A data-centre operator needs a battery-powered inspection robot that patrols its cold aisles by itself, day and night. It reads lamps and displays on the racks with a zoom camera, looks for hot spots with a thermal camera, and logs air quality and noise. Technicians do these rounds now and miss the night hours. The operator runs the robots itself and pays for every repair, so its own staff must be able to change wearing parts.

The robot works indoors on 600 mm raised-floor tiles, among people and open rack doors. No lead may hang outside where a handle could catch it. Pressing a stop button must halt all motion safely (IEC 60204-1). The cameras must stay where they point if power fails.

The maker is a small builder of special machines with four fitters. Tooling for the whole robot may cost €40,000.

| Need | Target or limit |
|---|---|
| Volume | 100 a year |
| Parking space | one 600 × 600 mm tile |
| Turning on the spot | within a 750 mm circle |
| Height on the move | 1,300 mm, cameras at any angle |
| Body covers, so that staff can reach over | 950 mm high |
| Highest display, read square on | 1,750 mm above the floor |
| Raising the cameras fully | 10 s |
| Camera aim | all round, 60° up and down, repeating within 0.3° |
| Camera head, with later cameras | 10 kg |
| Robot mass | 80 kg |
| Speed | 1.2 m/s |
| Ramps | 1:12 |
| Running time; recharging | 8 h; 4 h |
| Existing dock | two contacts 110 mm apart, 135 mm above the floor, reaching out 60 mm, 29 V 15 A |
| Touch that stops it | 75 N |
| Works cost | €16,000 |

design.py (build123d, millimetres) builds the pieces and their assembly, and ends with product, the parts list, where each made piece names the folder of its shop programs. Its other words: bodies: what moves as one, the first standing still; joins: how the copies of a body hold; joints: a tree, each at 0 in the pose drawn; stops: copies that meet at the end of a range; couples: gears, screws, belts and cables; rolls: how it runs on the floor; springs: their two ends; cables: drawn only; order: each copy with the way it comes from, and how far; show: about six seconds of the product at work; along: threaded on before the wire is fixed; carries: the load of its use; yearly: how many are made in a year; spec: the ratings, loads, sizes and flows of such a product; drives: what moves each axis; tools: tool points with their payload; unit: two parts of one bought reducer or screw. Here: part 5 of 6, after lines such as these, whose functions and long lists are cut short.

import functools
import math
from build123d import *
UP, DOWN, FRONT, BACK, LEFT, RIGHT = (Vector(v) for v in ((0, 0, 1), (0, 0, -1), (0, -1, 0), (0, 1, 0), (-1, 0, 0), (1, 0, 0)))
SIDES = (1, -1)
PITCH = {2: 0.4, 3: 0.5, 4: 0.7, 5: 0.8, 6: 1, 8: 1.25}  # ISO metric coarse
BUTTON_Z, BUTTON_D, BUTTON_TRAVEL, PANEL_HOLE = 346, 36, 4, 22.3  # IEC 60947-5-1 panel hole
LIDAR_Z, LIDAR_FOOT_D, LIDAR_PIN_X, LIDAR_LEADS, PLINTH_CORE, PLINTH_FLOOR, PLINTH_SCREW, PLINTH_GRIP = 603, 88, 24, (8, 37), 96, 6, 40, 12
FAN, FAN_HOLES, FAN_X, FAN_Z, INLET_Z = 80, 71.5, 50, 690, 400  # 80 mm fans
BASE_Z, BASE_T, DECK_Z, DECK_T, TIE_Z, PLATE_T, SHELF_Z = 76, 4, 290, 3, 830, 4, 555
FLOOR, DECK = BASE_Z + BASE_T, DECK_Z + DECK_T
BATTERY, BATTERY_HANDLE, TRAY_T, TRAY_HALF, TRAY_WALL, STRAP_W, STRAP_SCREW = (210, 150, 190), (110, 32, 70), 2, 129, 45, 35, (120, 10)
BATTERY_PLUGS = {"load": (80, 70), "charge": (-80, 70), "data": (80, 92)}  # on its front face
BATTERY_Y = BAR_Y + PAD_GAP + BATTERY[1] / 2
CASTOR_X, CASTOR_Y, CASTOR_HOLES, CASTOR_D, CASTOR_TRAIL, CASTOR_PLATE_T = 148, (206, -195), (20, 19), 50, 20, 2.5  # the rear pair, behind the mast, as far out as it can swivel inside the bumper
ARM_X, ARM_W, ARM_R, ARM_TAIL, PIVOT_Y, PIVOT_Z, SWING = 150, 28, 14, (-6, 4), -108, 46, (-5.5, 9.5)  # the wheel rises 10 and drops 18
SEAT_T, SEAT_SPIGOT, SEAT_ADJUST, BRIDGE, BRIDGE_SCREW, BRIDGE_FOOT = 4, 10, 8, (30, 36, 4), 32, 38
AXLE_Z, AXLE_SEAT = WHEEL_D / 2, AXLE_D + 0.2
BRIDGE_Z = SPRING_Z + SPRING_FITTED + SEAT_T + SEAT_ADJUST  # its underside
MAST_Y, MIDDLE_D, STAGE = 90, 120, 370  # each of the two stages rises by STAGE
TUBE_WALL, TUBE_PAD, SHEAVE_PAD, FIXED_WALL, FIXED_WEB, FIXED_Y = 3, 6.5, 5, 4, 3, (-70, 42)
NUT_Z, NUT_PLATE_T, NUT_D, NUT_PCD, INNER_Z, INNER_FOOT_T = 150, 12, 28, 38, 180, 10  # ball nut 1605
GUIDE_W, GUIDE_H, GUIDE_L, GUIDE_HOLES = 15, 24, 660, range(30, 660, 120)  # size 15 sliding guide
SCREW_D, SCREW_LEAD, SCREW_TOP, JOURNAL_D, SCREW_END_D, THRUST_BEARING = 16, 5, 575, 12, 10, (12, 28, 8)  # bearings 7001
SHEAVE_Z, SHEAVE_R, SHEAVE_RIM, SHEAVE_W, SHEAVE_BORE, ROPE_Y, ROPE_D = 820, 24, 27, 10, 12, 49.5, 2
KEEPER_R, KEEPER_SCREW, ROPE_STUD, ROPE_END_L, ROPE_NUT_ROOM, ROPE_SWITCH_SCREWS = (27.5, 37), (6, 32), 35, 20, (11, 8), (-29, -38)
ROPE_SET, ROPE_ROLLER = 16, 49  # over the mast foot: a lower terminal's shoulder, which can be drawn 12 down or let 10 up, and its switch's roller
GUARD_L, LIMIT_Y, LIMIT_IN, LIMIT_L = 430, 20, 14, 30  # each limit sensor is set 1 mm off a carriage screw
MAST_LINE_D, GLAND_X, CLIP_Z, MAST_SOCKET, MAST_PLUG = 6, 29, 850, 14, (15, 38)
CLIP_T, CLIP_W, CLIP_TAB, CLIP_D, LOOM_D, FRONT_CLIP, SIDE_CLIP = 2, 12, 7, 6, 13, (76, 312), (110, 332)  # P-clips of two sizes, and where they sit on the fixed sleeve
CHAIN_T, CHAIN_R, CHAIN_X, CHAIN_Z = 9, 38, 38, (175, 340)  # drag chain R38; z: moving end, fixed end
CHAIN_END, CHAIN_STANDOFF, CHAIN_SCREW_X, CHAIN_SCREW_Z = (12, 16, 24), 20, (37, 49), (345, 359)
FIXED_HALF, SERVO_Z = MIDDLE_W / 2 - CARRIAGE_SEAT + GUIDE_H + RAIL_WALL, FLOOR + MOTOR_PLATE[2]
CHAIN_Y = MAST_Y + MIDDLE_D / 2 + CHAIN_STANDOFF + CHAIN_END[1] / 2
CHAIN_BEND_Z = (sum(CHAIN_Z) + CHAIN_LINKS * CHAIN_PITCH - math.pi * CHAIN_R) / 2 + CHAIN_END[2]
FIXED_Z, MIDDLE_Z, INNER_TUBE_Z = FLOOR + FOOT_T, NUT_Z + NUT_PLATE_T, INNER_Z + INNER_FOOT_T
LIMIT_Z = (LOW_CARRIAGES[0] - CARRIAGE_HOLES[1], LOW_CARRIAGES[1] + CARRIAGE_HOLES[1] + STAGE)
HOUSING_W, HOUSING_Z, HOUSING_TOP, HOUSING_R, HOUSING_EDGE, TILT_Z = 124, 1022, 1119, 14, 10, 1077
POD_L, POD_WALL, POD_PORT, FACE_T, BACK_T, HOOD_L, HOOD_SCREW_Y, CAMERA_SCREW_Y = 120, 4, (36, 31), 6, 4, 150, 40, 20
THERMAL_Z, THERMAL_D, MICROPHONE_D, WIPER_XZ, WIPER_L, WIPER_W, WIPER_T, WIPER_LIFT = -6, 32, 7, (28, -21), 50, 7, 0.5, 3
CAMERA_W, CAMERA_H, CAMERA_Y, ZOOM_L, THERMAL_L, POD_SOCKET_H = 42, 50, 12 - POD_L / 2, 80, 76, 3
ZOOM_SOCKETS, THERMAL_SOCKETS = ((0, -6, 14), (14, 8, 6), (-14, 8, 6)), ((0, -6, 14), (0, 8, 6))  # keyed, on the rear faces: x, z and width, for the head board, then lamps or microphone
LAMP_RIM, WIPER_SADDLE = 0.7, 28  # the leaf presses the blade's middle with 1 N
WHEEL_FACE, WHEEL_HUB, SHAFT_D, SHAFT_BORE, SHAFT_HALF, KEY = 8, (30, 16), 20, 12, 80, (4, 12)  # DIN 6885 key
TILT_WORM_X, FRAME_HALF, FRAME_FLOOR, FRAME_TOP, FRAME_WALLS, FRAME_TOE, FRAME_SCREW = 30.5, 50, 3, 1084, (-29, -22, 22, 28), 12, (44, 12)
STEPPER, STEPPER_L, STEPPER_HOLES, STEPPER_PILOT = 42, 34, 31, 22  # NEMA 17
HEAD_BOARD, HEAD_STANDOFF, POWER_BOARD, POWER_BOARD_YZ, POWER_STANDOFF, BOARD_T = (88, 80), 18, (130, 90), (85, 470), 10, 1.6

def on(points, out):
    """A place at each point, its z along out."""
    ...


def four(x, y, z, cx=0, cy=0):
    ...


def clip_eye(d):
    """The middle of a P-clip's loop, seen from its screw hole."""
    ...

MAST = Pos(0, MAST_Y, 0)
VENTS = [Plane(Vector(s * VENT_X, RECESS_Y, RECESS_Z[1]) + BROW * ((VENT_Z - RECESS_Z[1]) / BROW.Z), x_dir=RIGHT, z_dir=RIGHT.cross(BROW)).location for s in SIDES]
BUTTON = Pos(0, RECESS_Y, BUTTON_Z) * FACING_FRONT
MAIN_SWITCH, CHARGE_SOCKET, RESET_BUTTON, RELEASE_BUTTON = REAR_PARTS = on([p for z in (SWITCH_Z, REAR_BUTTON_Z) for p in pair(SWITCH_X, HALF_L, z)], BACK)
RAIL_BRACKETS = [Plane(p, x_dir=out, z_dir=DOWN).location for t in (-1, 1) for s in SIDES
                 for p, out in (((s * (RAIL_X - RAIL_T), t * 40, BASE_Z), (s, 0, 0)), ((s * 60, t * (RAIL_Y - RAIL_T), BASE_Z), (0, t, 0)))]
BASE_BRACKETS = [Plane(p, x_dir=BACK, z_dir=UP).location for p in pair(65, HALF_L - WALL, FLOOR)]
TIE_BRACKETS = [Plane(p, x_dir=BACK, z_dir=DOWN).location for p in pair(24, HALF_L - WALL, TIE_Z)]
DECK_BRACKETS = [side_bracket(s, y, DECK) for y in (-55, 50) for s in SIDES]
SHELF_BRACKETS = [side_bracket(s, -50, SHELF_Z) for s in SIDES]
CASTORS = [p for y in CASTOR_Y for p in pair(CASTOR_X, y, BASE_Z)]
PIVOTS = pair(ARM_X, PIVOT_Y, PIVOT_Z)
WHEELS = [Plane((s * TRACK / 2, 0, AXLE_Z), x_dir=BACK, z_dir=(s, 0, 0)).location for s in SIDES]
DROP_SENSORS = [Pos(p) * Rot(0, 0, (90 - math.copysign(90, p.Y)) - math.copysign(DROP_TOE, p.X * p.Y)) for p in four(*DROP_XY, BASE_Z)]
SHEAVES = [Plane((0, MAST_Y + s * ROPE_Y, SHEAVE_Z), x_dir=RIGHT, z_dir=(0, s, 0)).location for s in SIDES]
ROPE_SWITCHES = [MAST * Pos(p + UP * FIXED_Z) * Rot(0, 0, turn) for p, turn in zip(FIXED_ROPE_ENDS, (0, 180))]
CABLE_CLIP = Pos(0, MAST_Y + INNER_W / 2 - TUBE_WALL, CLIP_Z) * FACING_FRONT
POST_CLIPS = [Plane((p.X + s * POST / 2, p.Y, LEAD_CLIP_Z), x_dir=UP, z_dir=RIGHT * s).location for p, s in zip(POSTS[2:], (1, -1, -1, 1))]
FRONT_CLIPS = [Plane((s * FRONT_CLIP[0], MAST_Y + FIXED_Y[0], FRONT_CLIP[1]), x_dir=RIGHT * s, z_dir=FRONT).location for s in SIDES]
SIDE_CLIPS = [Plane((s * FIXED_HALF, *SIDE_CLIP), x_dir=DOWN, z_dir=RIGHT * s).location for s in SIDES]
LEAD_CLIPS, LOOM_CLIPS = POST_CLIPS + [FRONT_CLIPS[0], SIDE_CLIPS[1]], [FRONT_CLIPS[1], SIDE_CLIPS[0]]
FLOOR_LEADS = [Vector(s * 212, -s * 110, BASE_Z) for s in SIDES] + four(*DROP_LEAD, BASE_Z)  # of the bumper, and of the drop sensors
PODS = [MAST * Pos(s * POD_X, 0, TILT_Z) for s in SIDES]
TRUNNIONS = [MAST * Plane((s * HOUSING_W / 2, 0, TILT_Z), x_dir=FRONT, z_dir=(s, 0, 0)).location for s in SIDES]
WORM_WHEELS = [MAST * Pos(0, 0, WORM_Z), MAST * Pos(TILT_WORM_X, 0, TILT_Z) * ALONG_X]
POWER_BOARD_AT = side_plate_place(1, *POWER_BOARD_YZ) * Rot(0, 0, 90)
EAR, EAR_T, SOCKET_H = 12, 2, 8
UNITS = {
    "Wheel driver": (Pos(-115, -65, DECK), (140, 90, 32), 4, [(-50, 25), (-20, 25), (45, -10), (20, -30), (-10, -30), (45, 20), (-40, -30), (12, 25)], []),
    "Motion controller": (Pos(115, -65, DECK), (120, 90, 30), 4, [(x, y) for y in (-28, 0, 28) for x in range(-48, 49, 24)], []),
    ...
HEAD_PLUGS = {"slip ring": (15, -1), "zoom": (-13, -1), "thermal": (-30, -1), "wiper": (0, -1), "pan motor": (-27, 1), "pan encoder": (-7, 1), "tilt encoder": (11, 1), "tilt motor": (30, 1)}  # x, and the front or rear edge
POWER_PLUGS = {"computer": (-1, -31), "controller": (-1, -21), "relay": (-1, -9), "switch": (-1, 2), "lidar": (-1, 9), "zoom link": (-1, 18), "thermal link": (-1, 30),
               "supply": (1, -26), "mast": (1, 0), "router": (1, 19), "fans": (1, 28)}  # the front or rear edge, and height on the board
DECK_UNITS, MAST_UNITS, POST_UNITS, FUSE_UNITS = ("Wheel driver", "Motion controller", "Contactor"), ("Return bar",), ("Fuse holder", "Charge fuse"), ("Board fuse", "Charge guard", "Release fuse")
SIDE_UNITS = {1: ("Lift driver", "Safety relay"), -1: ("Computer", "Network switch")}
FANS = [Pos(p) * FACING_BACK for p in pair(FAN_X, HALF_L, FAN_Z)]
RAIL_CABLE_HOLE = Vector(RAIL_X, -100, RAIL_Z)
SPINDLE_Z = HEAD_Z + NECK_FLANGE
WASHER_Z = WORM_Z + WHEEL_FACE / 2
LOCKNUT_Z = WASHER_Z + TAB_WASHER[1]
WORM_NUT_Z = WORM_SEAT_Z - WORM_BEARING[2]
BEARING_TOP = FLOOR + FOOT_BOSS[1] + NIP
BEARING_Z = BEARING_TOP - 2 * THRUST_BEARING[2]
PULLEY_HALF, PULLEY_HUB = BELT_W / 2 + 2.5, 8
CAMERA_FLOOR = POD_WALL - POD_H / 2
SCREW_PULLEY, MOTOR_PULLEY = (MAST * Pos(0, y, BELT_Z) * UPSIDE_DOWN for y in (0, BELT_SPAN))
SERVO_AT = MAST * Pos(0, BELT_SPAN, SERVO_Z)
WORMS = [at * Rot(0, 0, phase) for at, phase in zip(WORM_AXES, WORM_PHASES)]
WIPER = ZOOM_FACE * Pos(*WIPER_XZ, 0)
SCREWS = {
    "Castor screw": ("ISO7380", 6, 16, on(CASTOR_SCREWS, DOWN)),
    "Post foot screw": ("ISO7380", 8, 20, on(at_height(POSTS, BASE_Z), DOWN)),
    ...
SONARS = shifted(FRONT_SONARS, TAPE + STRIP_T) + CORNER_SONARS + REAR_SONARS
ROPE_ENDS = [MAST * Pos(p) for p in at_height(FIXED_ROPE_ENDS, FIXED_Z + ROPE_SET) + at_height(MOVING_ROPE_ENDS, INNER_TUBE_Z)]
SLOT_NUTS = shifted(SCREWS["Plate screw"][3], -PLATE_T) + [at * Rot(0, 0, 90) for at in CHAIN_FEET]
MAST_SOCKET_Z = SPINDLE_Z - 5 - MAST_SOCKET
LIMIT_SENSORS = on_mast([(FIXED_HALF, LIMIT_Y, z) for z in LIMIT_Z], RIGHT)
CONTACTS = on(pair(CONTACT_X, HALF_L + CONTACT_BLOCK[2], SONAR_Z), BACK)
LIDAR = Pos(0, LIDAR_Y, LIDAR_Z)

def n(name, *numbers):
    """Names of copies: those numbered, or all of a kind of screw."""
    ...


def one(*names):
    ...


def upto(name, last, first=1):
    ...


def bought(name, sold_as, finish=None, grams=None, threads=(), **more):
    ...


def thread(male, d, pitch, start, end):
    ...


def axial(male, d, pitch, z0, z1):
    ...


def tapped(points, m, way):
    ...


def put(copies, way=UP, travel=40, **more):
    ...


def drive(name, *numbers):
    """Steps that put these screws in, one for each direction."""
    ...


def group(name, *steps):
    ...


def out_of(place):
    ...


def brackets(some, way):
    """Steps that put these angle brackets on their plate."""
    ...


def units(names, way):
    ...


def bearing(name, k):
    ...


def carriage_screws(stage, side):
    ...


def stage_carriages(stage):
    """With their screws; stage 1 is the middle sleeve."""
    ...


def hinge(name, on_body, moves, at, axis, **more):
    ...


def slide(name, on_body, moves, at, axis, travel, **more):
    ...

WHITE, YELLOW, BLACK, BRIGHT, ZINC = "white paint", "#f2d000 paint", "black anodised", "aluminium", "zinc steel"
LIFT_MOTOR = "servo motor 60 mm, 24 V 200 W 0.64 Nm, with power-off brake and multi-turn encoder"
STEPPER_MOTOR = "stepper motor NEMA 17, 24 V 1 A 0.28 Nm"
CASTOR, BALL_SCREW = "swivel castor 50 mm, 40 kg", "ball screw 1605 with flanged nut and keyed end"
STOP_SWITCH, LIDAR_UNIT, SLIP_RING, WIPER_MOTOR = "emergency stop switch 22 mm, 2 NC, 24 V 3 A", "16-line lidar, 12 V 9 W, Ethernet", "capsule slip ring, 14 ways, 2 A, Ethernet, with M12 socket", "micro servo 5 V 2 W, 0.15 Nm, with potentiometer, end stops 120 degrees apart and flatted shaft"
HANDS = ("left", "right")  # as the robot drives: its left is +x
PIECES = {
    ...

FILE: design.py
    **bought("Head standoff", "hexagon standoff M3 x 18", "brass", 3, [axial(True, 3, 0.5, 0, -6), axial(False, 3, 0.5, HEAD_STANDOFF, HEAD_STANDOFF - 7)]),
    **bought("Stop post", "hexagon standoff M4 x 40", ZINC, 17, [axial(True, 4, 0.7, 0, -8), axial(False, 4, 0.7, 40, 31)]),
    **bought("Pivot clip", "DIN6799 10"), **bought("Spring nut", "ISO4032 M8"), **bought("Rope nut", "ISO4032 M4"), **bought("Wiper nut", "ISO10511 M3"),
    **bought("Journal nut", "self-locking shaft nut GUK 12 x 1", ZINC, 12, [axial(False, JOURNAL_D, 1, 0, 7.6)]),
    **bought("Thrust inner ring", "angular-contact ball bearing 7001", "steel", 7), **bought("Thrust outer ring", "angular-contact ball bearing 7001", "steel", 14),
    **bought("Ball screw", BALL_SCREW, "steel", 760, [axial(True, JOURNAL_D, 1, BEARING_Z + 1 - BEARING_TOP, FLOOR - BEARING_TOP)]), **bought("Ball nut", BALL_SCREW, "steel", 190),
    **bought("Screw pulley", "timing pulley HTD 5M, 20 teeth, bore 10 with keyway", BRIGHT, 35, tapped([(12, 0, -PULLEY_HALF - PULLEY_HUB / 2)], 4, LEFT * 7)),
    **bought("Motor pulley", "timing pulley HTD 5M, 20 teeth, bore 14 with keyway", BRIGHT, 30, tapped([(12, 0, -PULLEY_HALF - PULLEY_HUB / 2)], 4, LEFT * 5)),
    **bought("Screw key", "parallel key DIN 6885 A 3 x 3 x 16", "steel", 1.1), **bought("Motor key", "parallel key DIN 6885 A 5 x 5 x 16", "steel", 2.9),
    **bought("Lift belt", "timing belt HTD 310-5M-9", "black rubber", 12, material="rubber"), **bought("Lift motor", LIFT_MOTOR, "black paint", 1200), **bought("Lift rotor", LIFT_MOTOR, "steel", 300),
    **bought("Buffer", "rubber buffer 15 x 18 with M4 stud", "black rubber", 6, [axial(True, 4, 0.7, 0, -4)]),
    **bought("Limit sensor", "inductive sensor M8, 24 V 0.2 W", "nickel", 10, [axial(True, 8, 1, 0, LIMIT_L)]), **bought("Limit nut", "ISO4035 M8x1"),
    **bought("Guide rail", "sliding guide rail 15 x 660, hard-anodised aluminium", "#4a4a4a anodised", 400, tapped([(0, y, GUIDE_H) for y in GUIDE_HOLES], 5, DOWN * 11)),
    **bought("Carriage", "flanged carriage 15 with polymer liners", BRIGHT, 110), **bought("Floating carriage", "flanged carriage 15 with polymer liners, floating 0.5 in height", BRIGHT, 110),
    **bought("Rope end", "swaged rope terminal M4", "stainless steel", 5, [axial(True, 4, 0.7, 0, -ROPE_STUD)]),
    **bought("Slip ring", SLIP_RING, "black plastic", 18, [axial(True, 12, 1, -2 - MAST_SOCKET, 6 - MAST_SOCKET)]), **bought("Slip rotor", SLIP_RING, "black plastic", 4),
    **bought("Pan inner ring", "ball bearing 6807-2RS", "steel", 10), **bought("Pan outer ring", "ball bearing 6807-2RS", "steel", 19),
    **bought("Tilt inner ring", "BEARING 6804"), **bought("Tilt outer ring", "BEARING 6804"), **bought("Worm inner ring", "BEARING 696"), **bought("Worm outer ring", "BEARING 696"),
    **bought("Spindle nut", "bearing locknut KM4, M20 x 1", "blackened steel", 20, [axial(False, SHAFT_D, 1, 0, 6)]), **bought("Tab washer", "tab washer MB4", "steel", 4), **bought("Key", "parallel key DIN 6885 A 4 x 4 x 12", "steel", 1.4),
    **bought("Encoder ring", "absolute magnetic encoder ring 30 x 38, two tracks", "black plastic", 8), **bought("Read head", "absolute magnetic encoder read head 5 V 0.1 W, SPI", "green plastic", 1),
    **bought("Stepper", STEPPER_MOTOR, "black paint", 170, tapped(four(STEPPER_HOLES / 2, STEPPER_HOLES / 2, 0), 3, UP * 5)), **bought("Stepper rotor", STEPPER_MOTOR, "steel", 55),
    **bought("Zoom camera", "zoom camera module 1920 x 1080, 12 V 4 W, Ethernet, with lamp and wiper outputs", "black plastic", 260, tapped([(0, s * CAMERA_SCREW_Y, CAMERA_FLOOR) for s in SIDES], 3, UP * 6)),
    **bought("Thermal camera", "thermal camera module 384 x 288, 12 V 2 W, Ethernet, with audio input", "black plastic", 200, tapped([(0, s * CAMERA_SCREW_Y, CAMERA_FLOOR) for s in SIDES], 3, UP * 6)),
    **bought("Zoom window", "coated glass disc 42 x 3", "#181c20 glass", 10, material="glass"), **bought("Thermal window", "germanium window 32 x 2", "#7a4a20 glass", 9, material="glass"),
    **bought("Lamp", "LED lamp module 12 V 1 W", "#e8e8d0 plastic", 4), **bought("Microphone", "microphone capsule 7 mm, 3 V", BRIGHT, 1),
    **bought("Wiper motor", WIPER_MOTOR, BLACK, 8),
    **bought("Wiper shaft", WIPER_MOTOR, "steel", 1, [axial(True, 3, 0.5, FACE_T + WIPER_LIFT + WIPER_T, FACE_T + WIPER_LIFT + 6.5)]),
    **bought("Wiper blade", "wiper rubber on a spine, 40 long, with saddle", "black rubber", 0.5, material="rubber"),
    **{name: {"bought": f"{standard} M{m}x{length}"} for name, (standard, m, length, _) in SCREWS.items()},
}
for name in ("Face screw", "Sleeve cap screw", "Sheave screw", "High rail screw", "High clip screw", "Keeper screw"):
    PIECES[name]["finish"] = "blackened steel"
PIECES["Wiper arm"]["flexible"] = True
PIECES["Worm"]["threads"] = [axial(True, 5, PITCH[5], WORM_NUT_Z - 1.2, WORM_NUT_Z - 7.5)]
PIECES["Nut plate"]["threads"] = [thread(False, 12, 1.5, (GLAND_X, 0, 0), (GLAND_X, 0, NUT_PLATE_T))]
PIECES["Pan spindle"]["threads"] = [axial(True, SHAFT_D, 1, WASHER_Z - SPINDLE_Z - 0.5, LOCKNUT_Z - SPINDLE_Z + 6)]
PIECES["Spring bridge"]["threads"] = tapped([(0, 0, BRIDGE_Z - FLOOR)], 8, UP * BRIDGE[2])
PIECES["Fixed sleeve"]["threads"] = [thread(False, 8, 1, (FIXED_HALF, LIMIT_Y, z - FIXED_Z), (FIXED_HALF - FIXED_WALL, LIMIT_Y, z - FIXED_Z)) for z in LIMIT_Z]

BODIES = {
    "base": one("Base plate"),
    **{f"{hand} arm": [f"{name}-{k}" for name in ("Swing arm", "Axle cap", "Hub stator", "Seat screw")] + n("Spring seat", k + 2) + n("Pivot bush", 2 * k - 1, 2 * k) + n("Axle screw", 2 * k - 1, 2 * k) for k, hand in enumerate(HANDS, 1)},
    **{f"{hand} wheel": [f"Hub rotor-{k}", f"Tyre-{k}"] for k, hand in enumerate(HANDS, 1)},
    **{f"castor fork {k}": [f"Castor fork-{k}"] for k in range(1, 5)},
    **{f"castor wheel {k}": [f"Castor wheel-{k}"] for k in range(1, 5)},
    "stop button": one("Stop button"),
    "lift rotor": one("Lift rotor", "Motor pulley", "Motor key") + n("Pulley screw", 2),
    "ball screw": one("Ball screw", "Screw pulley", "Screw key", "Journal nut", "Pulley screw") + n("Thrust inner ring", 1, 2),
    "middle sleeve": one("Middle sleeve", "Nut plate", "Ball nut", "Screw guard", "Sleeve cap", "Gland", "Moving chain end") + stage_carriages(1) + n("Guide rail", 3, 4) + n("High rail screw")
    + n("Ball nut screw") + n("Nut plate screw") + n("Sleeve cap screw") + n("Sheave axle", 1, 2) + n("Sheave screw") + upto("Buffer", 8, 5)
    + n("Rope keeper", 1, 2) + n("Keeper screw") + n("Chain standoff", 1, 2) + n("Chain screw", 1, 2),
    **{f"sheave {k}": [f"Sheave-{k}"] for k in (1, 2)},
    "inner sleeve": one("Inner sleeve", "Inner foot", "Top plate", "Neck", "Pan spindle", "Slip ring", "Wheel spacer", "Spindle nut", "Worm wheel", "Key", "Encoder ring") + stage_carriages(2)
    + one("Cable clip", "High clip screw", "Clip nut", "Mast plug", "Inner spacer", "Tab washer") + n("Dowel", 3, 4)
    + n("Inner foot screw") + n("Top plate screw") + n("Rope end", 3, 4) + n("Rope nut", 3, 4) + n("Neck screw") + n("Spindle screw") + n("Slip ring screw") + n("Pan inner ring", 1, 2),
    "head": one("Head housing", "Head lid", "Pan hub", "Pan seal", "Bearing spacer", "Frame shim", "Worm frame", "Head board", "Slip rotor") + n("Hub screw") + n("Worm frame screw") + n("Stepper screw") + n("Retainer screw") + n("Lid screw")
    + [f"{name}-{k}" for name in ("Pan outer ring", "Tilt outer ring", "Worm outer ring", "Worm retainer", "Stepper", "Read head") for k in (1, 2)] + upto("Head standoff", 4) + upto("Board screw", 8, 5) + n("Dowel", 5, 6),
    **{f"{axis} worm": [f"{name}-{k}" for name in ("Worm", "Stepper rotor", "Worm inner ring", "Worm nut", "Worm screw")] for k, axis in enumerate(("pan", "tilt"), 1)},
    "pods": one("Tilt shaft", "Tilt wheel screw", "Zoom face", "Thermal face", "Lens bezel", "Zoom window", "Thermal window", "Microphone", "Zoom camera", "Thermal camera", "Wiper motor")
    + ["Worm wheel-2", "Key-2", "Encoder ring-2"] + [f"{name}-{k}" for name in ("Tilt inner ring", "Pod flange", "Tilt pin", "Tilt seal", "Pod body", "Pod back", "Pod hood", "Lamp") for k in (1, 2)]
    + n("Flange screw") + n("Pod set screw") + n("Face screw") + n("Wiper screw") + n("Pod back screw") + n("Hood screw") + n("Camera screw"),
    "wiper": one("Wiper shaft", "Wiper arm", "Wiper blade", "Wiper nut"),
}

JOINS = [
    ["Tower panel-1", "Arch-1", "glue"], ["Sensor strip-1", "Nose-1", "glue"], ["Battery pad-1", "Battery bar-1", "glue"], ["Air box-1", "Vent gasket-1", "glue"], ["Air sensor-1", "Air box-1", "glue"], ["Speaker-1", "Vent gasket-2", "glue"],
    ["Mast wiper-1", "Tie plate-1", "glue"], ["Screw guard-1", "Ball nut-1", "glue"], ["Pan seal-1", "Head housing-1", "glue"], ["Lens bezel-1", "Zoom face-1", "glue"], ["Zoom window-1", "Zoom face-1", "glue"],
    ["Thermal window-1", "Thermal face-1", "glue"], ["Microphone-1", "Thermal face-1", "glue"], ["Wiper blade-1", "Wiper arm-1", "glue"],
    *[[grommet, "Deck-1", "snap"] for grommet in upto("Grommet", 4)],
    *[[trim, "Deck-1", "clamp"] for trim in one("Front trim") + n("Side trim", 1, 2)],
    *[[boss, "Tower panel-1", "glue"] for boss in upto("Panel boss", 4)],
    *[[f"Insert-{k}", f"Panel boss-{k}" if k <= 4 else f"Cover batten-{2 if k % 2 else 1}", "press"] for k in range(1, 11)],
    *[[insert, "Mast filler-1", "press"] for insert in n("Insert", 11, 12)],
    *[[f"Pivot bush-{k}", f"Swing arm-{(k + 1) // 2}", "press"] for k in range(1, 5)],
    *[[a.format(k), b.format(k), how] for k in (1, 2) for a, b, how in (
        ("Vent gasket-{}", "Nose-1", "glue"), ("Cover batten-{}", "Tower shell-1", "glue"), ("Bumper-{}", "Bumper rail-{}", "glue"), ("Switch strip-{}", "Bumper rail-{}", "glue"),
        ("Tilt pin-{}", "Pod flange-{}", "press"), ("Pan inner ring-{}", "Pan spindle-1", "press"), ("Pivot clip-{}", "Pivot pin-{}", "snap"), ("Encoder ring-{}", "Worm wheel-{}", "glue"), ("Read head-{}", "Worm frame-1", "glue"),
        ("Lamp-{}", "Zoom face-1", "glue"), ("Tilt seal-{}", "Pod body-{}", "glue"), ("Worm outer ring-{}", "Worm frame-1", "press"), ("Worm inner ring-{}", "Worm-{}", "press"),
        ("Tilt outer ring-{}", "Head housing-1", "press"))],
    *[[stop, "Base plate-1", "glue"] for stop in upto("Arm stop", 4)],
    *[[grommet, "Base plate-1", "snap"] for grommet in upto("Bumper grommet", 6)],
    *[[f"Dowel-{2 * k - j}", f"{name}-1", "press"] for k, name in enumerate(("Lidar shelf", "Top plate", "Head housing"), 1) for j in (1, 0)],
]

JOINTS = [  # the floor moves a swing arm against its spring; a wheel drops below the castors only over a dip or at the foot of a ramp
    *[hinge(f"{hand} swing", "base", f"{hand} arm", p, LEFT, range=list(SWING), holds_by="load") for hand, p in zip(HANDS, PIVOTS)],
    *[hinge(f"{hand} wheel", f"{hand} arm", f"{hand} wheel", at.position, RIGHT) for hand, at in zip(HANDS, WHEELS)],
    *[hinge(f"castor swivel {k}", "base", f"castor fork {k}", p, UP) for k, p in enumerate(CASTORS, 1)],
    *[hinge(f"castor wheel {k}", f"castor fork {k}", f"castor wheel {k}", (p.X, p.Y + CASTOR_TRAIL, CASTOR_D / 2), RIGHT) for k, p in enumerate(CASTORS, 1)],
    slide("stop button", "base", "stop button", BUTTON.position, BACK, BUTTON_TRAVEL, holds_by=one("Stop switch", "Stop button")),
    slide("lift", "base", "middle sleeve", (0, MAST_Y, NUT_Z), UP, STAGE),
    slide("upper lift", "middle sleeve", "inner sleeve", (0, MAST_Y, INNER_Z), UP, STAGE),
    hinge("ball screw", "base", "ball screw", SCREW_PULLEY.position, UP),
    hinge("lift rotor", "base", "lift rotor", MOTOR_PULLEY.position, UP),
    *[hinge(f"sheave {k}", "middle sleeve", f"sheave {k}", at.position, out_of(at)) for k, at in enumerate(SHEAVES, 1)],
    hinge("pan", "inner sleeve", "head", (0, MAST_Y, HOUSING_Z), UP, range=[-180, 180]),
    hinge("tilt", "head", "pods", (0, MAST_Y, TILT_Z), LEFT, range=[-90, 90]),
    *[hinge(f"{axis} worm", "head", f"{axis} worm", at.position, BACK) for axis, at in zip(("pan", "tilt"), WORMS)],
    hinge("wiper", "pods", "wiper", WIPER.position, FRONT, range=[0, 90]),
]


def swing_unit(k):
    return group(f"swing unit {k}", put([f"Swing arm-{k}"]), put(n("Pivot bush", 2 * k - 1), RIGHT, 15), put(n("Pivot bush", 2 * k), LEFT, 15), put([f"Pivot block-{k}"]),
                 put([f"Pivot pin-{k}"], RIGHT, 70), put([f"Pivot clip-{k}"], -on(PIVOTS, RIGHT)[0].x_axis.direction, 20), put(n("Spring seat", k + 2)), *drive("Seat screw", k))


def spring_bridge(k):
    return group(f"spring bridge {k}", put([f"Spring bridge-{k}"]), group(f"spring screw {k}", put([f"Spring screw-{k}"]), put([f"Spring nut-{k}"], DOWN, 30)), put([f"@spring screw {k}"], UP, 30),
                 put([f"Spring seat-{k}"], DOWN, 90))


def carriages(stage):
    return [step for side, (name, way) in enumerate((("Carriage", RIGHT), ("Floating carriage", LEFT)))
            for step in (put(n(name, 2 * stage - 1, 2 * stage), way), *drive("Carriage screw", *carriage_screws(stage, side)))]


def slot_nuts():
    """From the top of the uprights, the lowest first."""
    heights = [round(at.position.Z) for at in SLOT_NUTS]
    return [put([f"Slot nut-{k}" for k, h in enumerate(heights, 1) if h == z], UP, TIE_Z + 10 - z) for z in sorted(set(heights))]


def clipped_post(k):
    return group(f"post {k + 2}", put(n("Post", k + 2)), put(n("Post clip nut", k), UP, 100), put(n("Cable clip", k + 1), out_of(POST_CLIPS[k - 1])), *drive("Post clip screw", k))


def pod(k):
    way = out_of(TRUNNIONS[k - 1])
    return group(f"pod {k}", put([f"Pod body-{k}"]), put([f"Pod flange-{k}"], -way, 25), *drive("Flange screw", *range(4 * k - 3, 4 * k + 1)), put([f"Tilt pin-{k}", f"Tilt seal-{k}"], -way, 10),
                 put([f"Pod hood-{k}"]), *drive("Hood screw", 2 * k - 1, 2 * k))


def panel_part(name, place, nut):
    return [put(name, out_of(place), 50), put([nut], -out_of(place), 50)]


ORDER = [
    put(one("Base plate")), *brackets(RAIL_BRACKETS, DOWN), *brackets(BASE_BRACKETS, UP),
    *[put([f"Castor {part}-{k}" for part in ("plate", "fork", "wheel")], DOWN) for k in range(1, 5)], *drive("Castor screw"), put(upto("Castor nut", 16), UP, 15),
    put(upto("Drop sensor", 4), DOWN), *drive("Drop sensor screw"), put(upto("Bumper grommet", 6), UP, 10), put(n("Arm stop", 1, 2)), put(n("Arm stop", 3, 4), DOWN),
    swing_unit(1), swing_unit(2), put(["@swing unit 1"], DOWN), put(["@swing unit 2"], DOWN), *drive("Pivot block screw"),
    *[put([f"Hub stator-{k}", f"Hub rotor-{k}", f"Tyre-{k}"], UP, 100) for k in (1, 2)], put(n("Axle cap", 1, 2)), *drive("Axle screw"),
    put(n("Spring", 1, 2)), spring_bridge(1), spring_bridge(2), put(["@spring bridge 1"], UP, 80), put(["@spring bridge 2"], UP, 80), *drive("Bridge screw"),

    # Each rope is made fast to the inner foot first; it is led over its sheave as that goes in, then down through the nut plate, and is set last, from under the mast foot
    group("inner stage", put(one("Inner sleeve")), put(one("Cable clip"), UP, 150), *drive("High clip screw"), put(one("Clip nut"), FRONT, 10),
          *carriages(2), put(one("Inner foot"), DOWN), *drive("Inner foot screw"), put(n("Rope end", 3, 4)), put(n("Rope nut", 3, 4), DOWN, 30)),
    group("nut plate", put(one("Nut plate")), put(one("Gland"), DOWN, 10), put(one("Ball nut", "Ball screw"), DOWN, 450), *drive("Ball nut screw"), put(n("Buffer", 5, 6)), put(one("Screw guard"), UP, 430)),
    group("sleeve cap", put(one("Sleeve cap")), put(n("Buffer", 7, 8), DOWN)),
    group("moving stages", put(one("Middle sleeve")), put(n("Guide rail", 3, 4), UP, 690), *drive("High rail screw"), put(["@inner stage"], DOWN, 830),
          *[step for k, at in enumerate(SHEAVES, 1) for step in (group(f"sheave {k}", put([f"Sheave axle-{k}"]), put([f"Sheave-{k}"], out_of(at), 15)), put([f"@sheave {k}"], UP, 200))], *drive("Sheave screw"),
          put(n("Rope keeper", 1, 2), UP, 170), *drive("Keeper screw"), put(["@sleeve cap"], UP, 120), *drive("Sleeve cap screw"), put(["@nut plate"], DOWN, 440), *drive("Nut plate screw"), *carriages(1)),
    group("fixed sleeve", put(one("Fixed sleeve")), put(n("Guide rail", 1, 2), UP, 690), *drive("Low rail screw")),
    group("mast", put(one("Mast foot")), put(bearing("Thrust", 1), UP, 25), put(bearing("Thrust", 2), UP, 20), put(one("Bearing cap")), *drive("Bearing cap screw"),
          put(n("Stop post", 1, 2)), put(n("Buffer", 1, 2)), put(["@moving stages"], UP, 110), put(one("Journal nut"), DOWN, 15),
          *[step for k, s in enumerate(SIDES, 1) for step in (group(f"rope end {k}", put([f"Rope end-{k}"]), put([f"Rope nut-{k + 4}"], DOWN, 30)),
                                                              {"put": [f"@rope end {k}"], "path": [[0, 0, ROPE_STUD - ROPE_SET + 1], [0, s * 30, 0]]})],
          put(n("Rope nut", 1, 2), DOWN, 15), put(n("Rope switch", 1), BACK, 30), put(n("Rope switch", 2), FRONT, 30),
          *[{"put": n("Rope switch screw", 2 * k - 1, 2 * k), "path": [[0, 0, 12], [0, s * 40, 0]]} for k, s in enumerate(SIDES, 1)],
          put(["@fixed sleeve"], UP, 920), *drive("Fixed sleeve screw")),  # it comes down over the carriages once ropes and switches are set
    put(["@mast"], UP, 60), *drive("Mast foot screw"), put(one("Screw key"), FRONT, 10), put(one("Screw pulley"), DOWN, 30), *drive("Pulley screw", 1),

    group("lift drive", put(one("Motor plate")), put(one("Lift motor", "Lift rotor")), *drive("Servo screw"), put(one("Motor key"), FRONT, 10), put(one("Motor pulley"), DOWN, 30), *drive("Pulley screw", 2)),
    put(["@lift drive"], UP, 70), *drive("Motor plate screw"),
    {"put": one("Lift belt"), "in_place": "wound"},  # it is slipped over the flanges from below while the motor is slid forward
    put(one("Belt guard"), DOWN), *drive("Guard screw"),

    put(one("Battery tray")), put(one("Battery strap")), *drive("Strap screw"),
    put(["Cable clip-6", "Loom clip-1"], FRONT), *drive("Sleeve clip screw", 1, 2),
    put(n("Post", 1, 2)), *[step for k in range(1, 5) for step in (clipped_post(k), put([f"@post {k + 2}"]))], *drive("Post foot screw"),
    put(n("Post nut", 1, 2), UP, 190), put(n("Fuse nut", 2, 4), UP, 170), put(n("Fuse nut", 1, 3), UP, 110), *units(POST_UNITS, FRONT),
    group("deck", put(one("Deck")), put(upto("Grommet", 4), UP, 10), put(one("Front trim"), BACK, 10), put(n("Side trim", 1), LEFT, 10), put(n("Side trim", 2), RIGHT, 10),
          *brackets(DECK_BRACKETS, UP), *units(DECK_UNITS, UP), put(upto("Upright", 4)), *drive("Upright foot screw")),
    put(["@deck"], UP, 720), *drive("Deck screw"), *units(MAST_UNITS, FRONT), put(n("Limit sensor", 1, 2), RIGHT, 15), put(n("Limit nut", 1, 2), RIGHT, 20),
    put(["Loom clip-2"], RIGHT), put(["Cable clip-7"], LEFT), *drive("Sleeve clip screw", 3, 4),
    *slot_nuts(), put(n("Chain standoff", 1, 2), BACK, 10), put(one("Moving chain end", "Fixed chain end"), BACK, 70), *drive("Chain screw"),
    group("tie plate", put(one("Tie plate")), put(n("Buffer", 3, 4), DOWN), *brackets(TIE_BRACKETS, DOWN), put(one("Mast wiper")),
          group("mast filler", put(one("Mast filler")), put(n("Insert", 11, 12), DOWN, 10)), put(["@mast filler"]), *drive("Filler screw")),
    put(["@tie plate"], UP, 200), *drive("Tie screw"), *drive("Upright top screw"), group("top plate", put(one("Top plate")), put(n("Dowel", 3, 4), UP, 10)), put(["@top plate"]), *drive("Top plate screw"),
    group("shelf", put(one("Lidar shelf")), put(n("Dowel", 1, 2), UP, 10)),
    put(one("Driver plate"), RIGHT), put(one("Computer plate"), LEFT), put(["@shelf"], FRONT), put(one("Fuse plate"), BACK), *drive("Plate screw"), *brackets(SHELF_BRACKETS, UP),
    *units(SIDE_UNITS[1], RIGHT), *units(SIDE_UNITS[-1], LEFT), *units(["Router"], FRONT), put(n("Antenna", 1, 2), UP, 15), *units(FUSE_UNITS, BACK),
    put(upto("Power standoff", 4), RIGHT, 10), put(one("Power board"), RIGHT), *drive("Board screw", 1, 2, 3, 4),

    put(n("Bumper rail", 1), FRONT), put(n("Bumper rail", 2), BACK), *drive("Bumper rail screw"),
    put(n("Switch strip", 1), FRONT, 260), put(n("Switch strip", 2), BACK, 260), put(n("Bumper", 1), FRONT, 290), put(n("Bumper", 2), BACK, 290),

    group("worm drives", put(one("Worm frame")), put(bearing("Worm", 1), BACK, 10), put(bearing("Worm", 2), BACK, 10), put(n("Worm retainer", 1, 2), BACK, 10), *drive("Retainer screw"),
          put(n("Read head", 1, 2), FRONT, 10), put(n("Worm", 1, 2), BACK, 65), put(n("Worm nut", 1, 2), FRONT, 10),
          put(one("Stepper", "Stepper rotor"), BACK, 20), put(["Stepper-2", "Stepper rotor-2"], BACK, 20), *drive("Stepper screw"), *drive("Worm screw")),
    group("pan hub", put(one("Pan hub")), put(bearing("Pan", 1), UP, 25), put(one("Bearing spacer"), UP, 15), put(one("Inner spacer"), UP, 15), put(bearing("Pan", 2), UP, 10)),
    group("spindle", put(one("Pan spindle")), put(one("Neck"), DOWN, 30), *drive("Spindle screw"), put(one("Slip ring", "Slip rotor"), DOWN, 35), *drive("Slip ring screw"),
          put(one("Mast plug"), DOWN, 10)),
    *[group(f"wheel {k}", put([f"Worm wheel-{k}"]), put([f"Encoder ring-{k}"], -out_of(at), 20)) for k, at in enumerate(WORM_WHEELS, 1)],
    group("tilt shaft", put(one("Tilt shaft")), put(["Key-2"], FRONT, 10)), pod(1), pod(2),
    group("zoom face", put(one("Zoom face")), put(one("Lens bezel"), FRONT, 10), put(one("Zoom window"), FRONT, 10), put(n("Lamp", 1, 2), FRONT, 15), put(one("Wiper motor", "Wiper shaft"), BACK, 20), *drive("Wiper screw"),
          put(one("Wiper blade"), FRONT, 10), put(one("Wiper arm"), FRONT, 10), put(one("Wiper nut"), FRONT, 10)),
    group("thermal face", put(one("Thermal face")), put(one("Thermal window", "Microphone"), FRONT, 10)),
    group("housing", put(one("Head housing")), put(["@pan hub"], DOWN, 10), *drive("Hub screw"), put(one("Pan seal"), DOWN, 25)),
    put(["@spindle"], UP, 55), *drive("Neck screw"), put(["@housing"], UP, 70), put(one("Frame shim"), UP, 90), put(one("Wheel spacer"), UP, 90),
    put(one("Key"), RIGHT, 10), put(["@wheel 1"], UP, 90), put(one("Tab washer"), UP, 60), put(one("Spindle nut"), UP, 60),
    {"put": ["@worm drives"], "path": [[-1.8, 0, 0], [0, 0.9, 0], [0, 0, 90]]}, put(n("Dowel", 5, 6), UP, 90), *drive("Worm frame screw"),
    put(["@wheel 2"], UP, 60), put(["@tilt shaft"], LEFT, 150), *drive("Tilt wheel screw"), put(bearing("Tilt", 1), RIGHT, 30), put(bearing("Tilt", 2), LEFT, 30),
    # The pods' leads are fed through the shaft from its window, and the empty pods go on over them. They are plugged to the cameras through the pods' open backs,
    # to the wiper servo before its face is screwed on, and to the board from above; backs and lid go on last
    put(["@pod 1"], RIGHT, 25), put(["@pod 2"], LEFT, 25), *drive("Pod set screw"), put(one("Zoom camera", "Thermal camera"), FRONT, 130), *drive("Camera screw"),
    put(["@zoom face"], FRONT), put(["@thermal face"], FRONT), *drive("Face screw"), put(upto("Head standoff", 4), UP, 30), put(one("Head board")), *drive("Board screw", 5, 6, 7, 8),
    put(n("Pod back", 1, 2), BACK), *drive("Pod back screw"), put(one("Head lid")), *drive("Lid screw"),

    # Battery and covers go on last, and come off again with mast and head in place
    {"put": one("Battery"), "path": [[0, -99, 0], [0, 0, 4], [0, -200, 0]]}, group("battery bar", put(one("Battery bar")), put(one("Battery pad"), BACK, 10)), put(["@battery bar"], FRONT), *drive("Bar screw"),
    group("tower front", put(one("Tower panel")), put(one("Arch"), BACK), put(upto("Panel boss", 4), BACK), put(upto("Insert", 4), BACK, 10)),
    put(["@tower front"], FRONT, 80), *drive("Panel screw"),
    group("air box", put(one("Air box")), put(one("Air sensor"), out_of(VENTS[0])), put(n("Vent gasket", 1), out_of(VENTS[0]))),
    group("nose", put(one("Nose")), put(one("Sensor strip"), FRONT), *[step for k in range(1, 5) for step in panel_part(n("Sonar", k), SONARS[k - 1], f"Sonar nut-{k}")],
          *panel_part(one("Stop switch", "Stop button"), BUTTON, "Panel nut-1"), put(["@air box"], -out_of(VENTS[0]), 30), put(n("Vent gasket", 2), -out_of(VENTS[0]), 30),
          put(one("Speaker"), -out_of(VENTS[0]), 30)),
    {"put": ["@nose"], "path": [[0, -48, -2.5], [0, -250, 0]]}, *drive("Nose screw"),
    group("lidar", put(one("Lidar plinth")), put(one("Lidar", "Lidar window")), put(one("Lidar screw"), DOWN, 50)), put(["@lidar"], UP, 70), *drive("Plinth screw"),
    group("tower", put(one("Tower shell")), *[step for k in (1, 2) for step in (group(f"batten {k}", put([f"Cover batten-{k}"]), put(n("Insert", *range(7 - k, 11, 2)), BACK, 10)), put([f"@batten {k}"], FRONT))],
          *[step for k in (5, 6) for step in panel_part(n("Sonar", k), SONARS[k - 1], f"Sonar nut-{k}")], *panel_part(one("Main switch"), MAIN_SWITCH, "Panel nut-2"),
          *panel_part(one("Charging socket"), CHARGE_SOCKET, "Panel nut-3"), *panel_part(one("Reset button"), RESET_BUTTON, "Panel nut-4"), *panel_part(one("Release button"), RELEASE_BUTTON, "Panel nut-5"),
          put(one("Contact block"), BACK), put(n("Dock contact", 1, 2), BACK), put(n("Contact nut", 1, 2), FRONT), put(n("Contact nut", 3, 4), FRONT)),
    put(["@tower"], BACK, 300), *drive("Tower screw"),
    group("service cover", put(one("Service cover")), put(n("Fan", 1, 2), FRONT), *drive("Fan screw"), put(upto("Fan nut", 8), FRONT, 10)), put(["@service cover"], BACK), *drive("Cover screw"),
]


# Cables

def end(point, out, body="base"):
    return body, Vector(point), Vector(out)


def port(place, x, y, z, out=UP, body="base"):
    at = place * on([(x, y, z)], out)[0]
    return end(at.position, out_of(at), body)


def socket(name, k):
    place, (_, d, h), _, on_lid, in_front = UNITS[name]
    return port(place, *on_lid[k], h + SOCKET_H) if on_lid else port(place, in_front[k][0], -d / 2 - SOCKET_H, in_front[k][1], FRONT)


def battery_socket(name, pole=0):
    x, z = BATTERY_PLUGS[name]
    return end((x + pole, BATTERY_Y - BATTERY[1] / 2 - SOCKET_H, FLOOR + TRAY_T + z), FRONT)


def fuse_stud(name, k):
    """Its lead leaves toward the battery."""
    place, (_, _, h), _, studs, _ = UNITS[name]
    s = math.copysign(1, place.position.X)
    return port(place, studs[k][0], 5 * s, h + SOCKET_H / 2, BACK * s)


def power_plug(name, pole=0):
    s, y = POWER_PLUGS[name]
    return port(POWER_BOARD_AT, s * POWER_BOARD[0] / 2, y + pole, POWER_STANDOFF + BOARD_T + 2.5, RIGHT * s)


def head_plug(name):
    x, s = HEAD_PLUGS[name]
    return port(MAST, x, s * HEAD_BOARD[1] / 2, FRAME_TOP + HEAD_STANDOFF + BOARD_T + 2, BACK * s, "head")


def lead(d, start, way, finish, colour="black rubber"):
    """A cable of diameter d. way: how far it runs straight out of start, its corners, and how far out of finish; a corner is a point, or a body and a point. Bends have a radius of 3.3 d."""
    (first, a, out), (last, b, into) = start, finish
    corners = [(first, a), (first, a + out * way[0]), *[(p[0], Vector(p[1])) if isinstance(p[0], str) else (last, Vector(p)) for p in way[1:-1]], (last, b + into * way[-1]), (last, b)]
    through = [[first, list(a), list(out)]]
    for (_, p), (body, q), (_, r) in zip(corners, corners[1:], corners[2:]):
        u, v = (q - p).normalized(), (r - q).normalized()
        reach = 3.3 * d * math.tan(math.radians(u.get_angle(v)) / 2)
        through += [[body, list(spot), list(along)] for spot, along in ((q - u * reach, u), (q + v * reach, v)) if reach > 0.5 and min((spot - Vector(through[-1][1])).length, (spot - b).length) > 1]
    return {"d": d, "finish": colour, "through": through + [[last, list(b), list(-into)]]}


def rope(k):
    """From the mast foot over a sheave to the inner sleeve's foot."""
    fixed, moving = (ROPE_ENDS[i].position + UP * ROPE_END_L for i in (k, k + 2))
    top = SHEAVES[k].position
    over = [["middle sleeve", list(top + u * SHEAVE_R), list(v)] for across in [(moving - fixed).project_to_plane(Plane.XY).normalized()] for u, v in ((-across, UP), (UP, across), (across, DOWN))]
    return {"d": ROPE_D, "finish": "stainless steel", "through": [["base", list(fixed), list(UP)], *over, ["inner sleeve", list(moving), list(DOWN)]]}


def chain_bend():
    return [["middle sleeve", list(Vector(CHAIN_X + CHAIN_R, CHAIN_Y, CHAIN_BEND_Z) + u * CHAIN_R), list(v)] for u, v in ((RIGHT, UP), (UP, LEFT), (LEFT, DOWN))]


def drag_chain():
    """7 x 7 inside, a standing loop: as the mast rises, the leg beside the upright grows and the other shortens, to 30 at full lift."""
    moving, fixed = (z + CHAIN_END[2] for z in CHAIN_Z)
    return {"d": CHAIN_T, "finish": "black plastic", "through": [["base", [CHAIN_X + 2 * CHAIN_R, CHAIN_Y, fixed], list(UP)], *chain_bend(), ["middle sleeve", [CHAIN_X, CHAIN_Y, moving], list(DOWN)]]}


def mast_line(radius=24, turns=12):
    """The drag chain takes the middle sleeve's stroke, and a coil round the screw guard the inner sleeve's. One slack turn above the clip lets the plug be drawn out of the top plate;
    the lower end is threaded down through the gland and the chain before its contacts go into their housing."""
    (moving, fixed), gland = CHAIN_Z, MAST.position + RIGHT * GLAND_X
    start, clip = Vector(CHAIN_X + 2 * CHAIN_R, CHAIN_Y, fixed), (CABLE_CLIP * clip_eye(CLIP_D)).position
    line = lead(MAST_LINE_D, power_plug("mast"), [35, (120, 221, 307), 13], end(start, DOWN))
    line["through"] += chain_bend()
    line["through"] += lead(MAST_LINE_D, end((CHAIN_X, CHAIN_Y, moving), DOWN, "middle sleeve"), [moving - NUT_Z + 44, (44, MAST_Y + ROPE_Y, NUT_Z - 44), 22], end(gland + UP * (NUT_Z - 22), DOWN, "middle sleeve"))["through"]
    line["through"].append(["middle sleeve", list(gland + UP * MIDDLE_Z), list(UP)])

    def coil(low, top, count):
        for k in range(4 * count + 1):
            out = RIGHT.rotate(Axis.Z, 90 * k)
            along = UP.cross(out) * 2 * math.pi * radius + UP * ((top - low) / count) * (4 if k in (0, 4 * count) else 1)
            line["through"].append(["inner sleeve", list(MAST.position + out * radius + UP * (low + (top - low) * k / (4 * count))), list(along.normalized())])

    coil(INNER_TUBE_Z + 50, CLIP_Z - 55, turns)
    line["through"] += [["inner sleeve", list(clip + UP * z), list(UP)] for z in (-6, 6)]
    for k in (1, 2, 3):
        out = BACK.rotate(Axis.Z, 90 * k - 20)
        line["through"].append(["inner sleeve", list(MAST.position + out * (radius - 2 * k) + UP * (CLIP_Z + 20 + 12 * k)), list((UP.cross(out) + UP * 0.5).normalized())])
    line["through"].append(["inner sleeve", [0, MAST_Y, MAST_SOCKET_Z + 8 - MAST_PLUG[1]], list(UP)])
    return line


def tail(place, x, length, y=0):
    """An end on the back of a part that sits in a panel."""
    return port(place, x, y, -length, DOWN)


def through_floor(k):
    """The corners above and below a grommet in the base plate."""
    return [tuple(FLOOR_LEADS[k] + UP * z) for z in (22, -14)]


def through_clip(place, before, after, off=(0, 0)):
    """The corners on both sides of a P-clip; off is where the lead lies in the bundle."""
    eye = place * clip_eye(LOOM_D if any(place is at for at in LOOM_CLIPS) else CLIP_D)
    return [tuple((eye * Pos(off[0], y, off[1])).position) for y in (before, after)]


def drop_tail(k):
    return port(DROP_SENSORS[k], 0, -7, -12, FRONT)


def in_pod(place, x, y, z, out):
    return port(place, x, y, z, out, "pods")


def camera_socket(pod, k):
    length, sockets = ((ZOOM_L, ZOOM_SOCKETS), (THERMAL_L, THERMAL_SOCKETS))[pod]
    return in_pod(PODS[pod], sockets[k][0], CAMERA_Y + length + POD_SOCKET_H, sockets[k][1], BACK)


def through_shaft(pod, x, z, *onward):
    """The corners of a lead that enters the tilt shaft's window at x, runs z over its axis, and goes on through these points of a pod."""
    mouth = (SIDES[pod] * (SHAFT_HALF + 5), MAST_Y, TILT_Z + z)
    return [("head", (x, MAST_Y - 54, TILT_Z + z)), (x, MAST_Y, TILT_Z + z), mouth, *[tuple((PODS[pod] * Pos(p)).position) for p in onward]]


RED, BLUE, GREY, ORANGE = "red rubber", "blue rubber", "grey rubber", "orange rubber"
LAMP_BACK = FACE_T - LAMP_RIM - 12

# Rails. Battery, 25.6 V (24 to 29), 50 A fuse, main switch. Single cores of 6 mm2 (1.5 to the power board) run out red and back black, through the return bar.
# The dock contacts have a core for each pole too; the other leads have both in one sheath. The battery's 50 A and 20 A fuses lie 70 from its plugs, the others behind the service cover.
# Leads pass the deck through its grommets or its trimmed notch, held by P-clips; none runs through the loop of the mast line, or where that and the drag chain rise.
# Each lead to a part on a cover has a plug there, and slack enough to reach it with the cover drawn 150 off.
#   Drives, 25.6 V 45 A peak, through the contactor: wheel driver (each hub motor with its brake, Hall sensors and encoder in one lead);
#     lift driver (lift motor and its brake in one lead, its encoder in another; both rope switches stop it when a rope goes slack).
#   Power board, 25.6 V 6 A, always on, through the 7.5 A board fuse and a fuse for each branch: computer (speaker); motion controller (CAN to both drivers;
#     12 V and RS-485 to sonars, drop sensors and air sensor; RS-485 to the battery; inputs for both limit sensors); safety relay; mast line.
#   Power board, 12 V 2 A: network switch, router, lidar, both fans. The switch has a port each for computer, controller, router, lidar, zoom and thermal camera.
#     Only leads of one voltage and pin-out share a plug there: JST PH for 12 V, XH 2 for the computer, XH 4 for the relay, ZE for the controller, GH for Ethernet.
#   Mast line and slip ring, 14 ways: RS-485, two Ethernet links, and two rails to the head board.
#     Always on, 25.6 V 0.5 A: 12 V for the zoom camera (lamps) and the thermal camera (microphone); from that, 5 V for the controller and both read heads.
#     Head drives, 25.6 V 1 A, from their fuse on the power board through an output of the safety relay: both stepper drivers, and 5 V 1 A for the wiper servo, whose pulse runs in the same lead.
#   Stop circuit (IEC 60204-1, category 1): the stop button's two contacts, both bumper strips and a stop line from the controller (lidar, sonars, drop sensors, overspeed) act on
#     the safety relay. At once it cuts the head drives and opens both drivers' quick-stop inputs: the wheels ramp down at 1.5 m/s2 forward, and at 1 m/s2 backward.
#     After 0.9 s it takes safe torque off, in the same leads, and drops the contactor, whose mirror contact it watches; only then do the three brakes fall. The computer stays on.
#     Speed: 1.2 m/s forward and 0.3 m/s backward while the lower limit sensor sees the mast at home; else 0.2 m/s either way.
#     After the stop button only the reset button starts it again. After a bump the controller may mute that one strip for 3 s, to back away at 0.1 m/s.
#   Brake release, 25.6 V 1 A, through its 3 A fuse from ahead of the main switch: while the release button is held, the wheel brakes lift and the robot can be pushed.
#   Charging, 29 V 15 A, fused at both ends of its lead: dock contacts and charging socket each have their own diode in the charge guard, so neither is live from the other or from the battery;
#     its sense lead tells the controller which is fed, and it does not drive off on the cable.
CABLES = [
    rope(0), rope(1), mast_line(), drag_chain(),
    lead(6, battery_socket("load", 4), [20, 20], fuse_stud("Fuse holder", 0), RED),
    lead(6, battery_socket("load", -4), [27, (127, -132, 321), 9], socket("Return bar", 2)),
    lead(6, fuse_stud("Fuse holder", 1), [25, *through_clip(POST_CLIPS[0], 46, -41), *through_clip(POST_CLIPS[2], -12, 22), 15], tail(MAIN_SWITCH, 5, 40), RED),
    lead(6, tail(MAIN_SWITCH, -5, 40), [44, *through_clip(SIDE_CLIPS[0], 132, -16, (-3.5, 0)), (106, 3, 418), 24], socket("Contactor", 2), RED),
    lead(6, tail(MAIN_SWITCH, 0, 40, -8), [22, (63, 208, 494), 4], socket("Board fuse", 1), RED),
    lead(3, socket("Board fuse", 0), [7, (146, 202, 462), 45], power_plug("supply", -2), RED),
    lead(3, socket("Return bar", 3), [11, (149, -14, 407), (173, 156, 432), 16], power_plug("supply", 2)),
    lead(6, socket("Contactor", 3), [31, 13], socket("Wheel driver", 2), RED),
    lead(6, socket("Return bar", 0), [12, 9], socket("Wheel driver", 5)),
    lead(6, socket("Contactor", 0), [16, (120, -29, 384), 24], socket("Lift driver", 0), RED),
    lead(6, socket("Return bar", 1), [20, 40], socket("Lift driver", 4)),
    lead(6, end((ARM_X - ARM_W / 2 - 2, 0, AXLE_Z), LEFT, "left arm"), [9, (91, 16, 109), *through_clip(FRONT_CLIPS[1], 20, -43, (-3.1, -1.5)), 31], socket("Wheel driver", 1), ORANGE),
    lead(6, end((2 + ARM_W / 2 - ARM_X, 0, AXLE_Z), RIGHT, "right arm"), [15, *through_clip(FRONT_CLIPS[1], 139, -27, (3.1, -1.5)), (-97, -30, 379), 38], socket("Wheel driver", 0), ORANGE),
    lead(6, port(SERVO_AT, 12, 0, 128 + SOCKET_H), [44, (50, 210, 299), *through_clip(SIDE_CLIPS[0], 38, -20, (1.8, 3)), (127, 65, 317), (154, -7, 307), 23], socket("Lift driver", 3), ORANGE),
    lead(5, port(SERVO_AT, -12, 0, 128 + SOCKET_H), [37, (58, 217, 284), *through_clip(SIDE_CLIPS[0], 18, -36, (2, -3.4)), (139, 40, 307), (168, 2, 320), 22], socket("Lift driver", 7), GREY),
    lead(3, port(ROPE_SWITCHES[0], -24, 0, 22, LEFT), [99, *through_clip(SIDE_CLIPS[1], -26, 99, (-1.5, 0)), (-59, -8, 370), (150, -12, 369), 16], socket("Lift driver", 2), GREY),
    lead(3, port(ROPE_SWITCHES[1], -24, 0, 22, LEFT), [45, (78, 135, 118), (100, 192, 147), *through_clip(SIDE_CLIPS[0], 14, -33, (5, -0.3)), (186, 33, 306), 31], socket("Lift driver", 6), GREY),
    lead(6, tail(MAIN_SWITCH, 0, 40, 8), [19, (132, 179, 246), (75, 218, 300), 30], socket("Release fuse", 0), RED),
    lead(3, socket("Release fuse", 1), [13, (-27, 209, 534), 11], tail(RELEASE_BUTTON, -5, 40), RED),
    lead(3, tail(RELEASE_BUTTON, 5, 40), [6, (-109, 28, 491), 3], socket("Wheel driver", 7), RED),
    lead(6, tail(CHARGE_SOCKET, 0, 40), [23, 2], socket("Charge guard", 4), RED),
    lead(4, tail(CONTACTS[1], 0, 20), [13, 2], socket("Charge guard", 1), RED),
    lead(4, tail(CONTACTS[0], 0, 20), [13, 2], socket("Charge guard", 0)),
    lead(6, battery_socket("charge"), [20, 20], fuse_stud("Charge fuse", 0), RED),
    lead(6, fuse_stud("Charge fuse", 1), [24, *through_clip(POST_CLIPS[1], -40, 15), *through_clip(POST_CLIPS[3], 25, -26), (-98, 175, 270), 12], socket("Charge guard", 3), RED),
    lead(3, socket("Charge guard", 2), [7, (-106, 139, 432), (-102, 13, 404), 11], socket("Motion controller", 10), GREY),
    lead(3, battery_socket("data"), [14, (134, -123, 329), 17], socket("Motion controller", 2), GREY),
    lead(4, power_plug("computer"), [27, (35, -44, 403), 36], socket("Computer", 0)),
    lead(4, power_plug("controller"), [22, 4], socket("Motion controller", 9)),
    lead(4, power_plug("relay"), [15, 26], socket("Safety relay", 0)),
    lead(3, power_plug("switch"), [2, (169, -29, 475), 29], socket("Network switch", 2)),
    lead(3, power_plug("router"), [11, (168, 161, 517), (153, 88, 517), (133, 37, 505), 6], socket("Router", 1)),
    lead(3, power_plug("lidar"), [3, (169, -10, 477), (35, -84, 564), 5], port(LIDAR, *LIDAR_LEADS, 0, DOWN)),
    lead(3, power_plug("fans"), [43, 3], port(FANS[0], -20, -FAN / 2, -12, FRONT)),
    lead(3, port(FANS[0], 20, -FAN / 2, -12, FRONT), [10, 10], port(FANS[1], -20, -FAN / 2, -12, FRONT)),
    lead(4, socket("Network switch", 5), [12, 15], socket("Computer", 1), BLUE),
    lead(4, socket("Network switch", 0), [26, 22], socket("Motion controller", 5), BLUE),
    lead(4, socket("Network switch", 1), [42, (-49, 4, 581), 4], socket("Router", 0), BLUE),
    lead(4, socket("Network switch", 3), [27, (-75, -35, 540), 9], port(LIDAR, -LIDAR_LEADS[0], LIDAR_LEADS[1], 0, DOWN), BLUE),
    lead(4, socket("Network switch", 4), [26, (164, -16, 481), 2], power_plug("zoom link"), BLUE),
    lead(4, socket("Network switch", 8), [47, (165, -51, 505), 2], power_plug("thermal link"), BLUE),
    lead(3, socket("Motion controller", 0), [34, 9], socket("Wheel driver", 3), GREY),
    lead(3, socket("Wheel driver", 4), [12, (74, -43, 343), 24], socket("Lift driver", 1), GREY),
    lead(3, socket("Safety relay", 1), [24, (148, -16, 515), 8], socket("Contactor", 1)),
    lead(4, socket("Safety relay", 2), [27, 9], tail(BUTTON, 0, 45), RED),
    lead(3, socket("Safety relay", 3), [7, (166, -21, 501), (114, -31, 463), *through_clip(FRONT_CLIPS[0], 15, -46, (-1.5, 0)), (164, 0, 213), (181, -97, 215), *through_floor(0), 23], end(RAIL_CABLE_HOLE, LEFT)),
    lead(3, socket("Safety relay", 4), [7, (144, -69, 452), *through_clip(FRONT_CLIPS[1], -17, 35, (0, 3)), (-145, 10, 240), *through_floor(1), 18], end(RAIL_CABLE_HOLE.rotate(Axis.Z, 180), RIGHT)),
    lead(3, socket("Safety relay", 5), [18, (148, 51, 615), 5], tail(RESET_BUTTON, 0, 40)),
    lead(3, socket("Safety relay", 6), [6, 69], socket("Motion controller", 8), GREY),
    lead(3, socket("Safety relay", 7), [5, (147, -11, 532), 6], socket("Wheel driver", 6), GREY),
    lead(3, socket("Safety relay", 8), [14, 37], socket("Lift driver", 5), GREY),
    lead(3, socket("Motion controller", 3), [12, (119, -135, 335), (119, -131, 275), (133, -118, 250), (166, -113, 226), 8], tail(SONARS[2], 4, 24), GREY),
    lead(3, tail(SONARS[2], -4, 24), [6, 6], tail(SONARS[0], 4, 24), GREY),
    lead(3, tail(SONARS[0], -4, 24), [10, 10], tail(SONARS[1], 4, 24), GREY),
    lead(3, tail(SONARS[1], -4, 24), [6, 6], tail(SONARS[3], 4, 24), GREY),
    lead(3, socket("Motion controller", 13), [14, (109, -8, 346), *through_clip(SIDE_CLIPS[0], -70, 18, (-2.2, -4.5)), (99, 156, 311), 36], tail(SONARS[4], -4, 24), GREY),
    lead(3, tail(SONARS[4], 4, 24), [14, (0, 234, 130), 14], tail(SONARS[5], -4, 24), GREY),
    lead(3, socket("Motion controller", 14), [15, (117, -19, 350), *through_clip(SIDE_CLIPS[0], -11, 56, (-2.4, 4.4)), (95, 134, 279), *through_floor(2), 19], drop_tail(0), GREY),
    lead(3, socket("Motion controller", 11), [14, (-60, -12, 339), *through_clip(SIDE_CLIPS[1], 100, -19, (1.5, 0)), *through_floor(3), 37], drop_tail(1), GREY),
    lead(3, socket("Motion controller", 4), [20, (111, -130, 303), *through_floor(4), 39], drop_tail(2), GREY),
    lead(3, socket("Motion controller", 1), [12, (-108, -130, 304), *through_floor(5), 32], drop_tail(3), GREY),

    lead(3, socket("Motion controller", 12), [15, *through_clip(FRONT_CLIPS[0], 18, -15, (1.5, 0)), (145, 22, 214), 12], port(LIMIT_SENSORS[0], 0, 0, LIMIT_L - LIMIT_IN), GREY),
    lead(3, socket("Motion controller", 7), [2, (110, 80, 686), 12], port(LIMIT_SENSORS[1], 0, 0, LIMIT_L - LIMIT_IN), GREY),
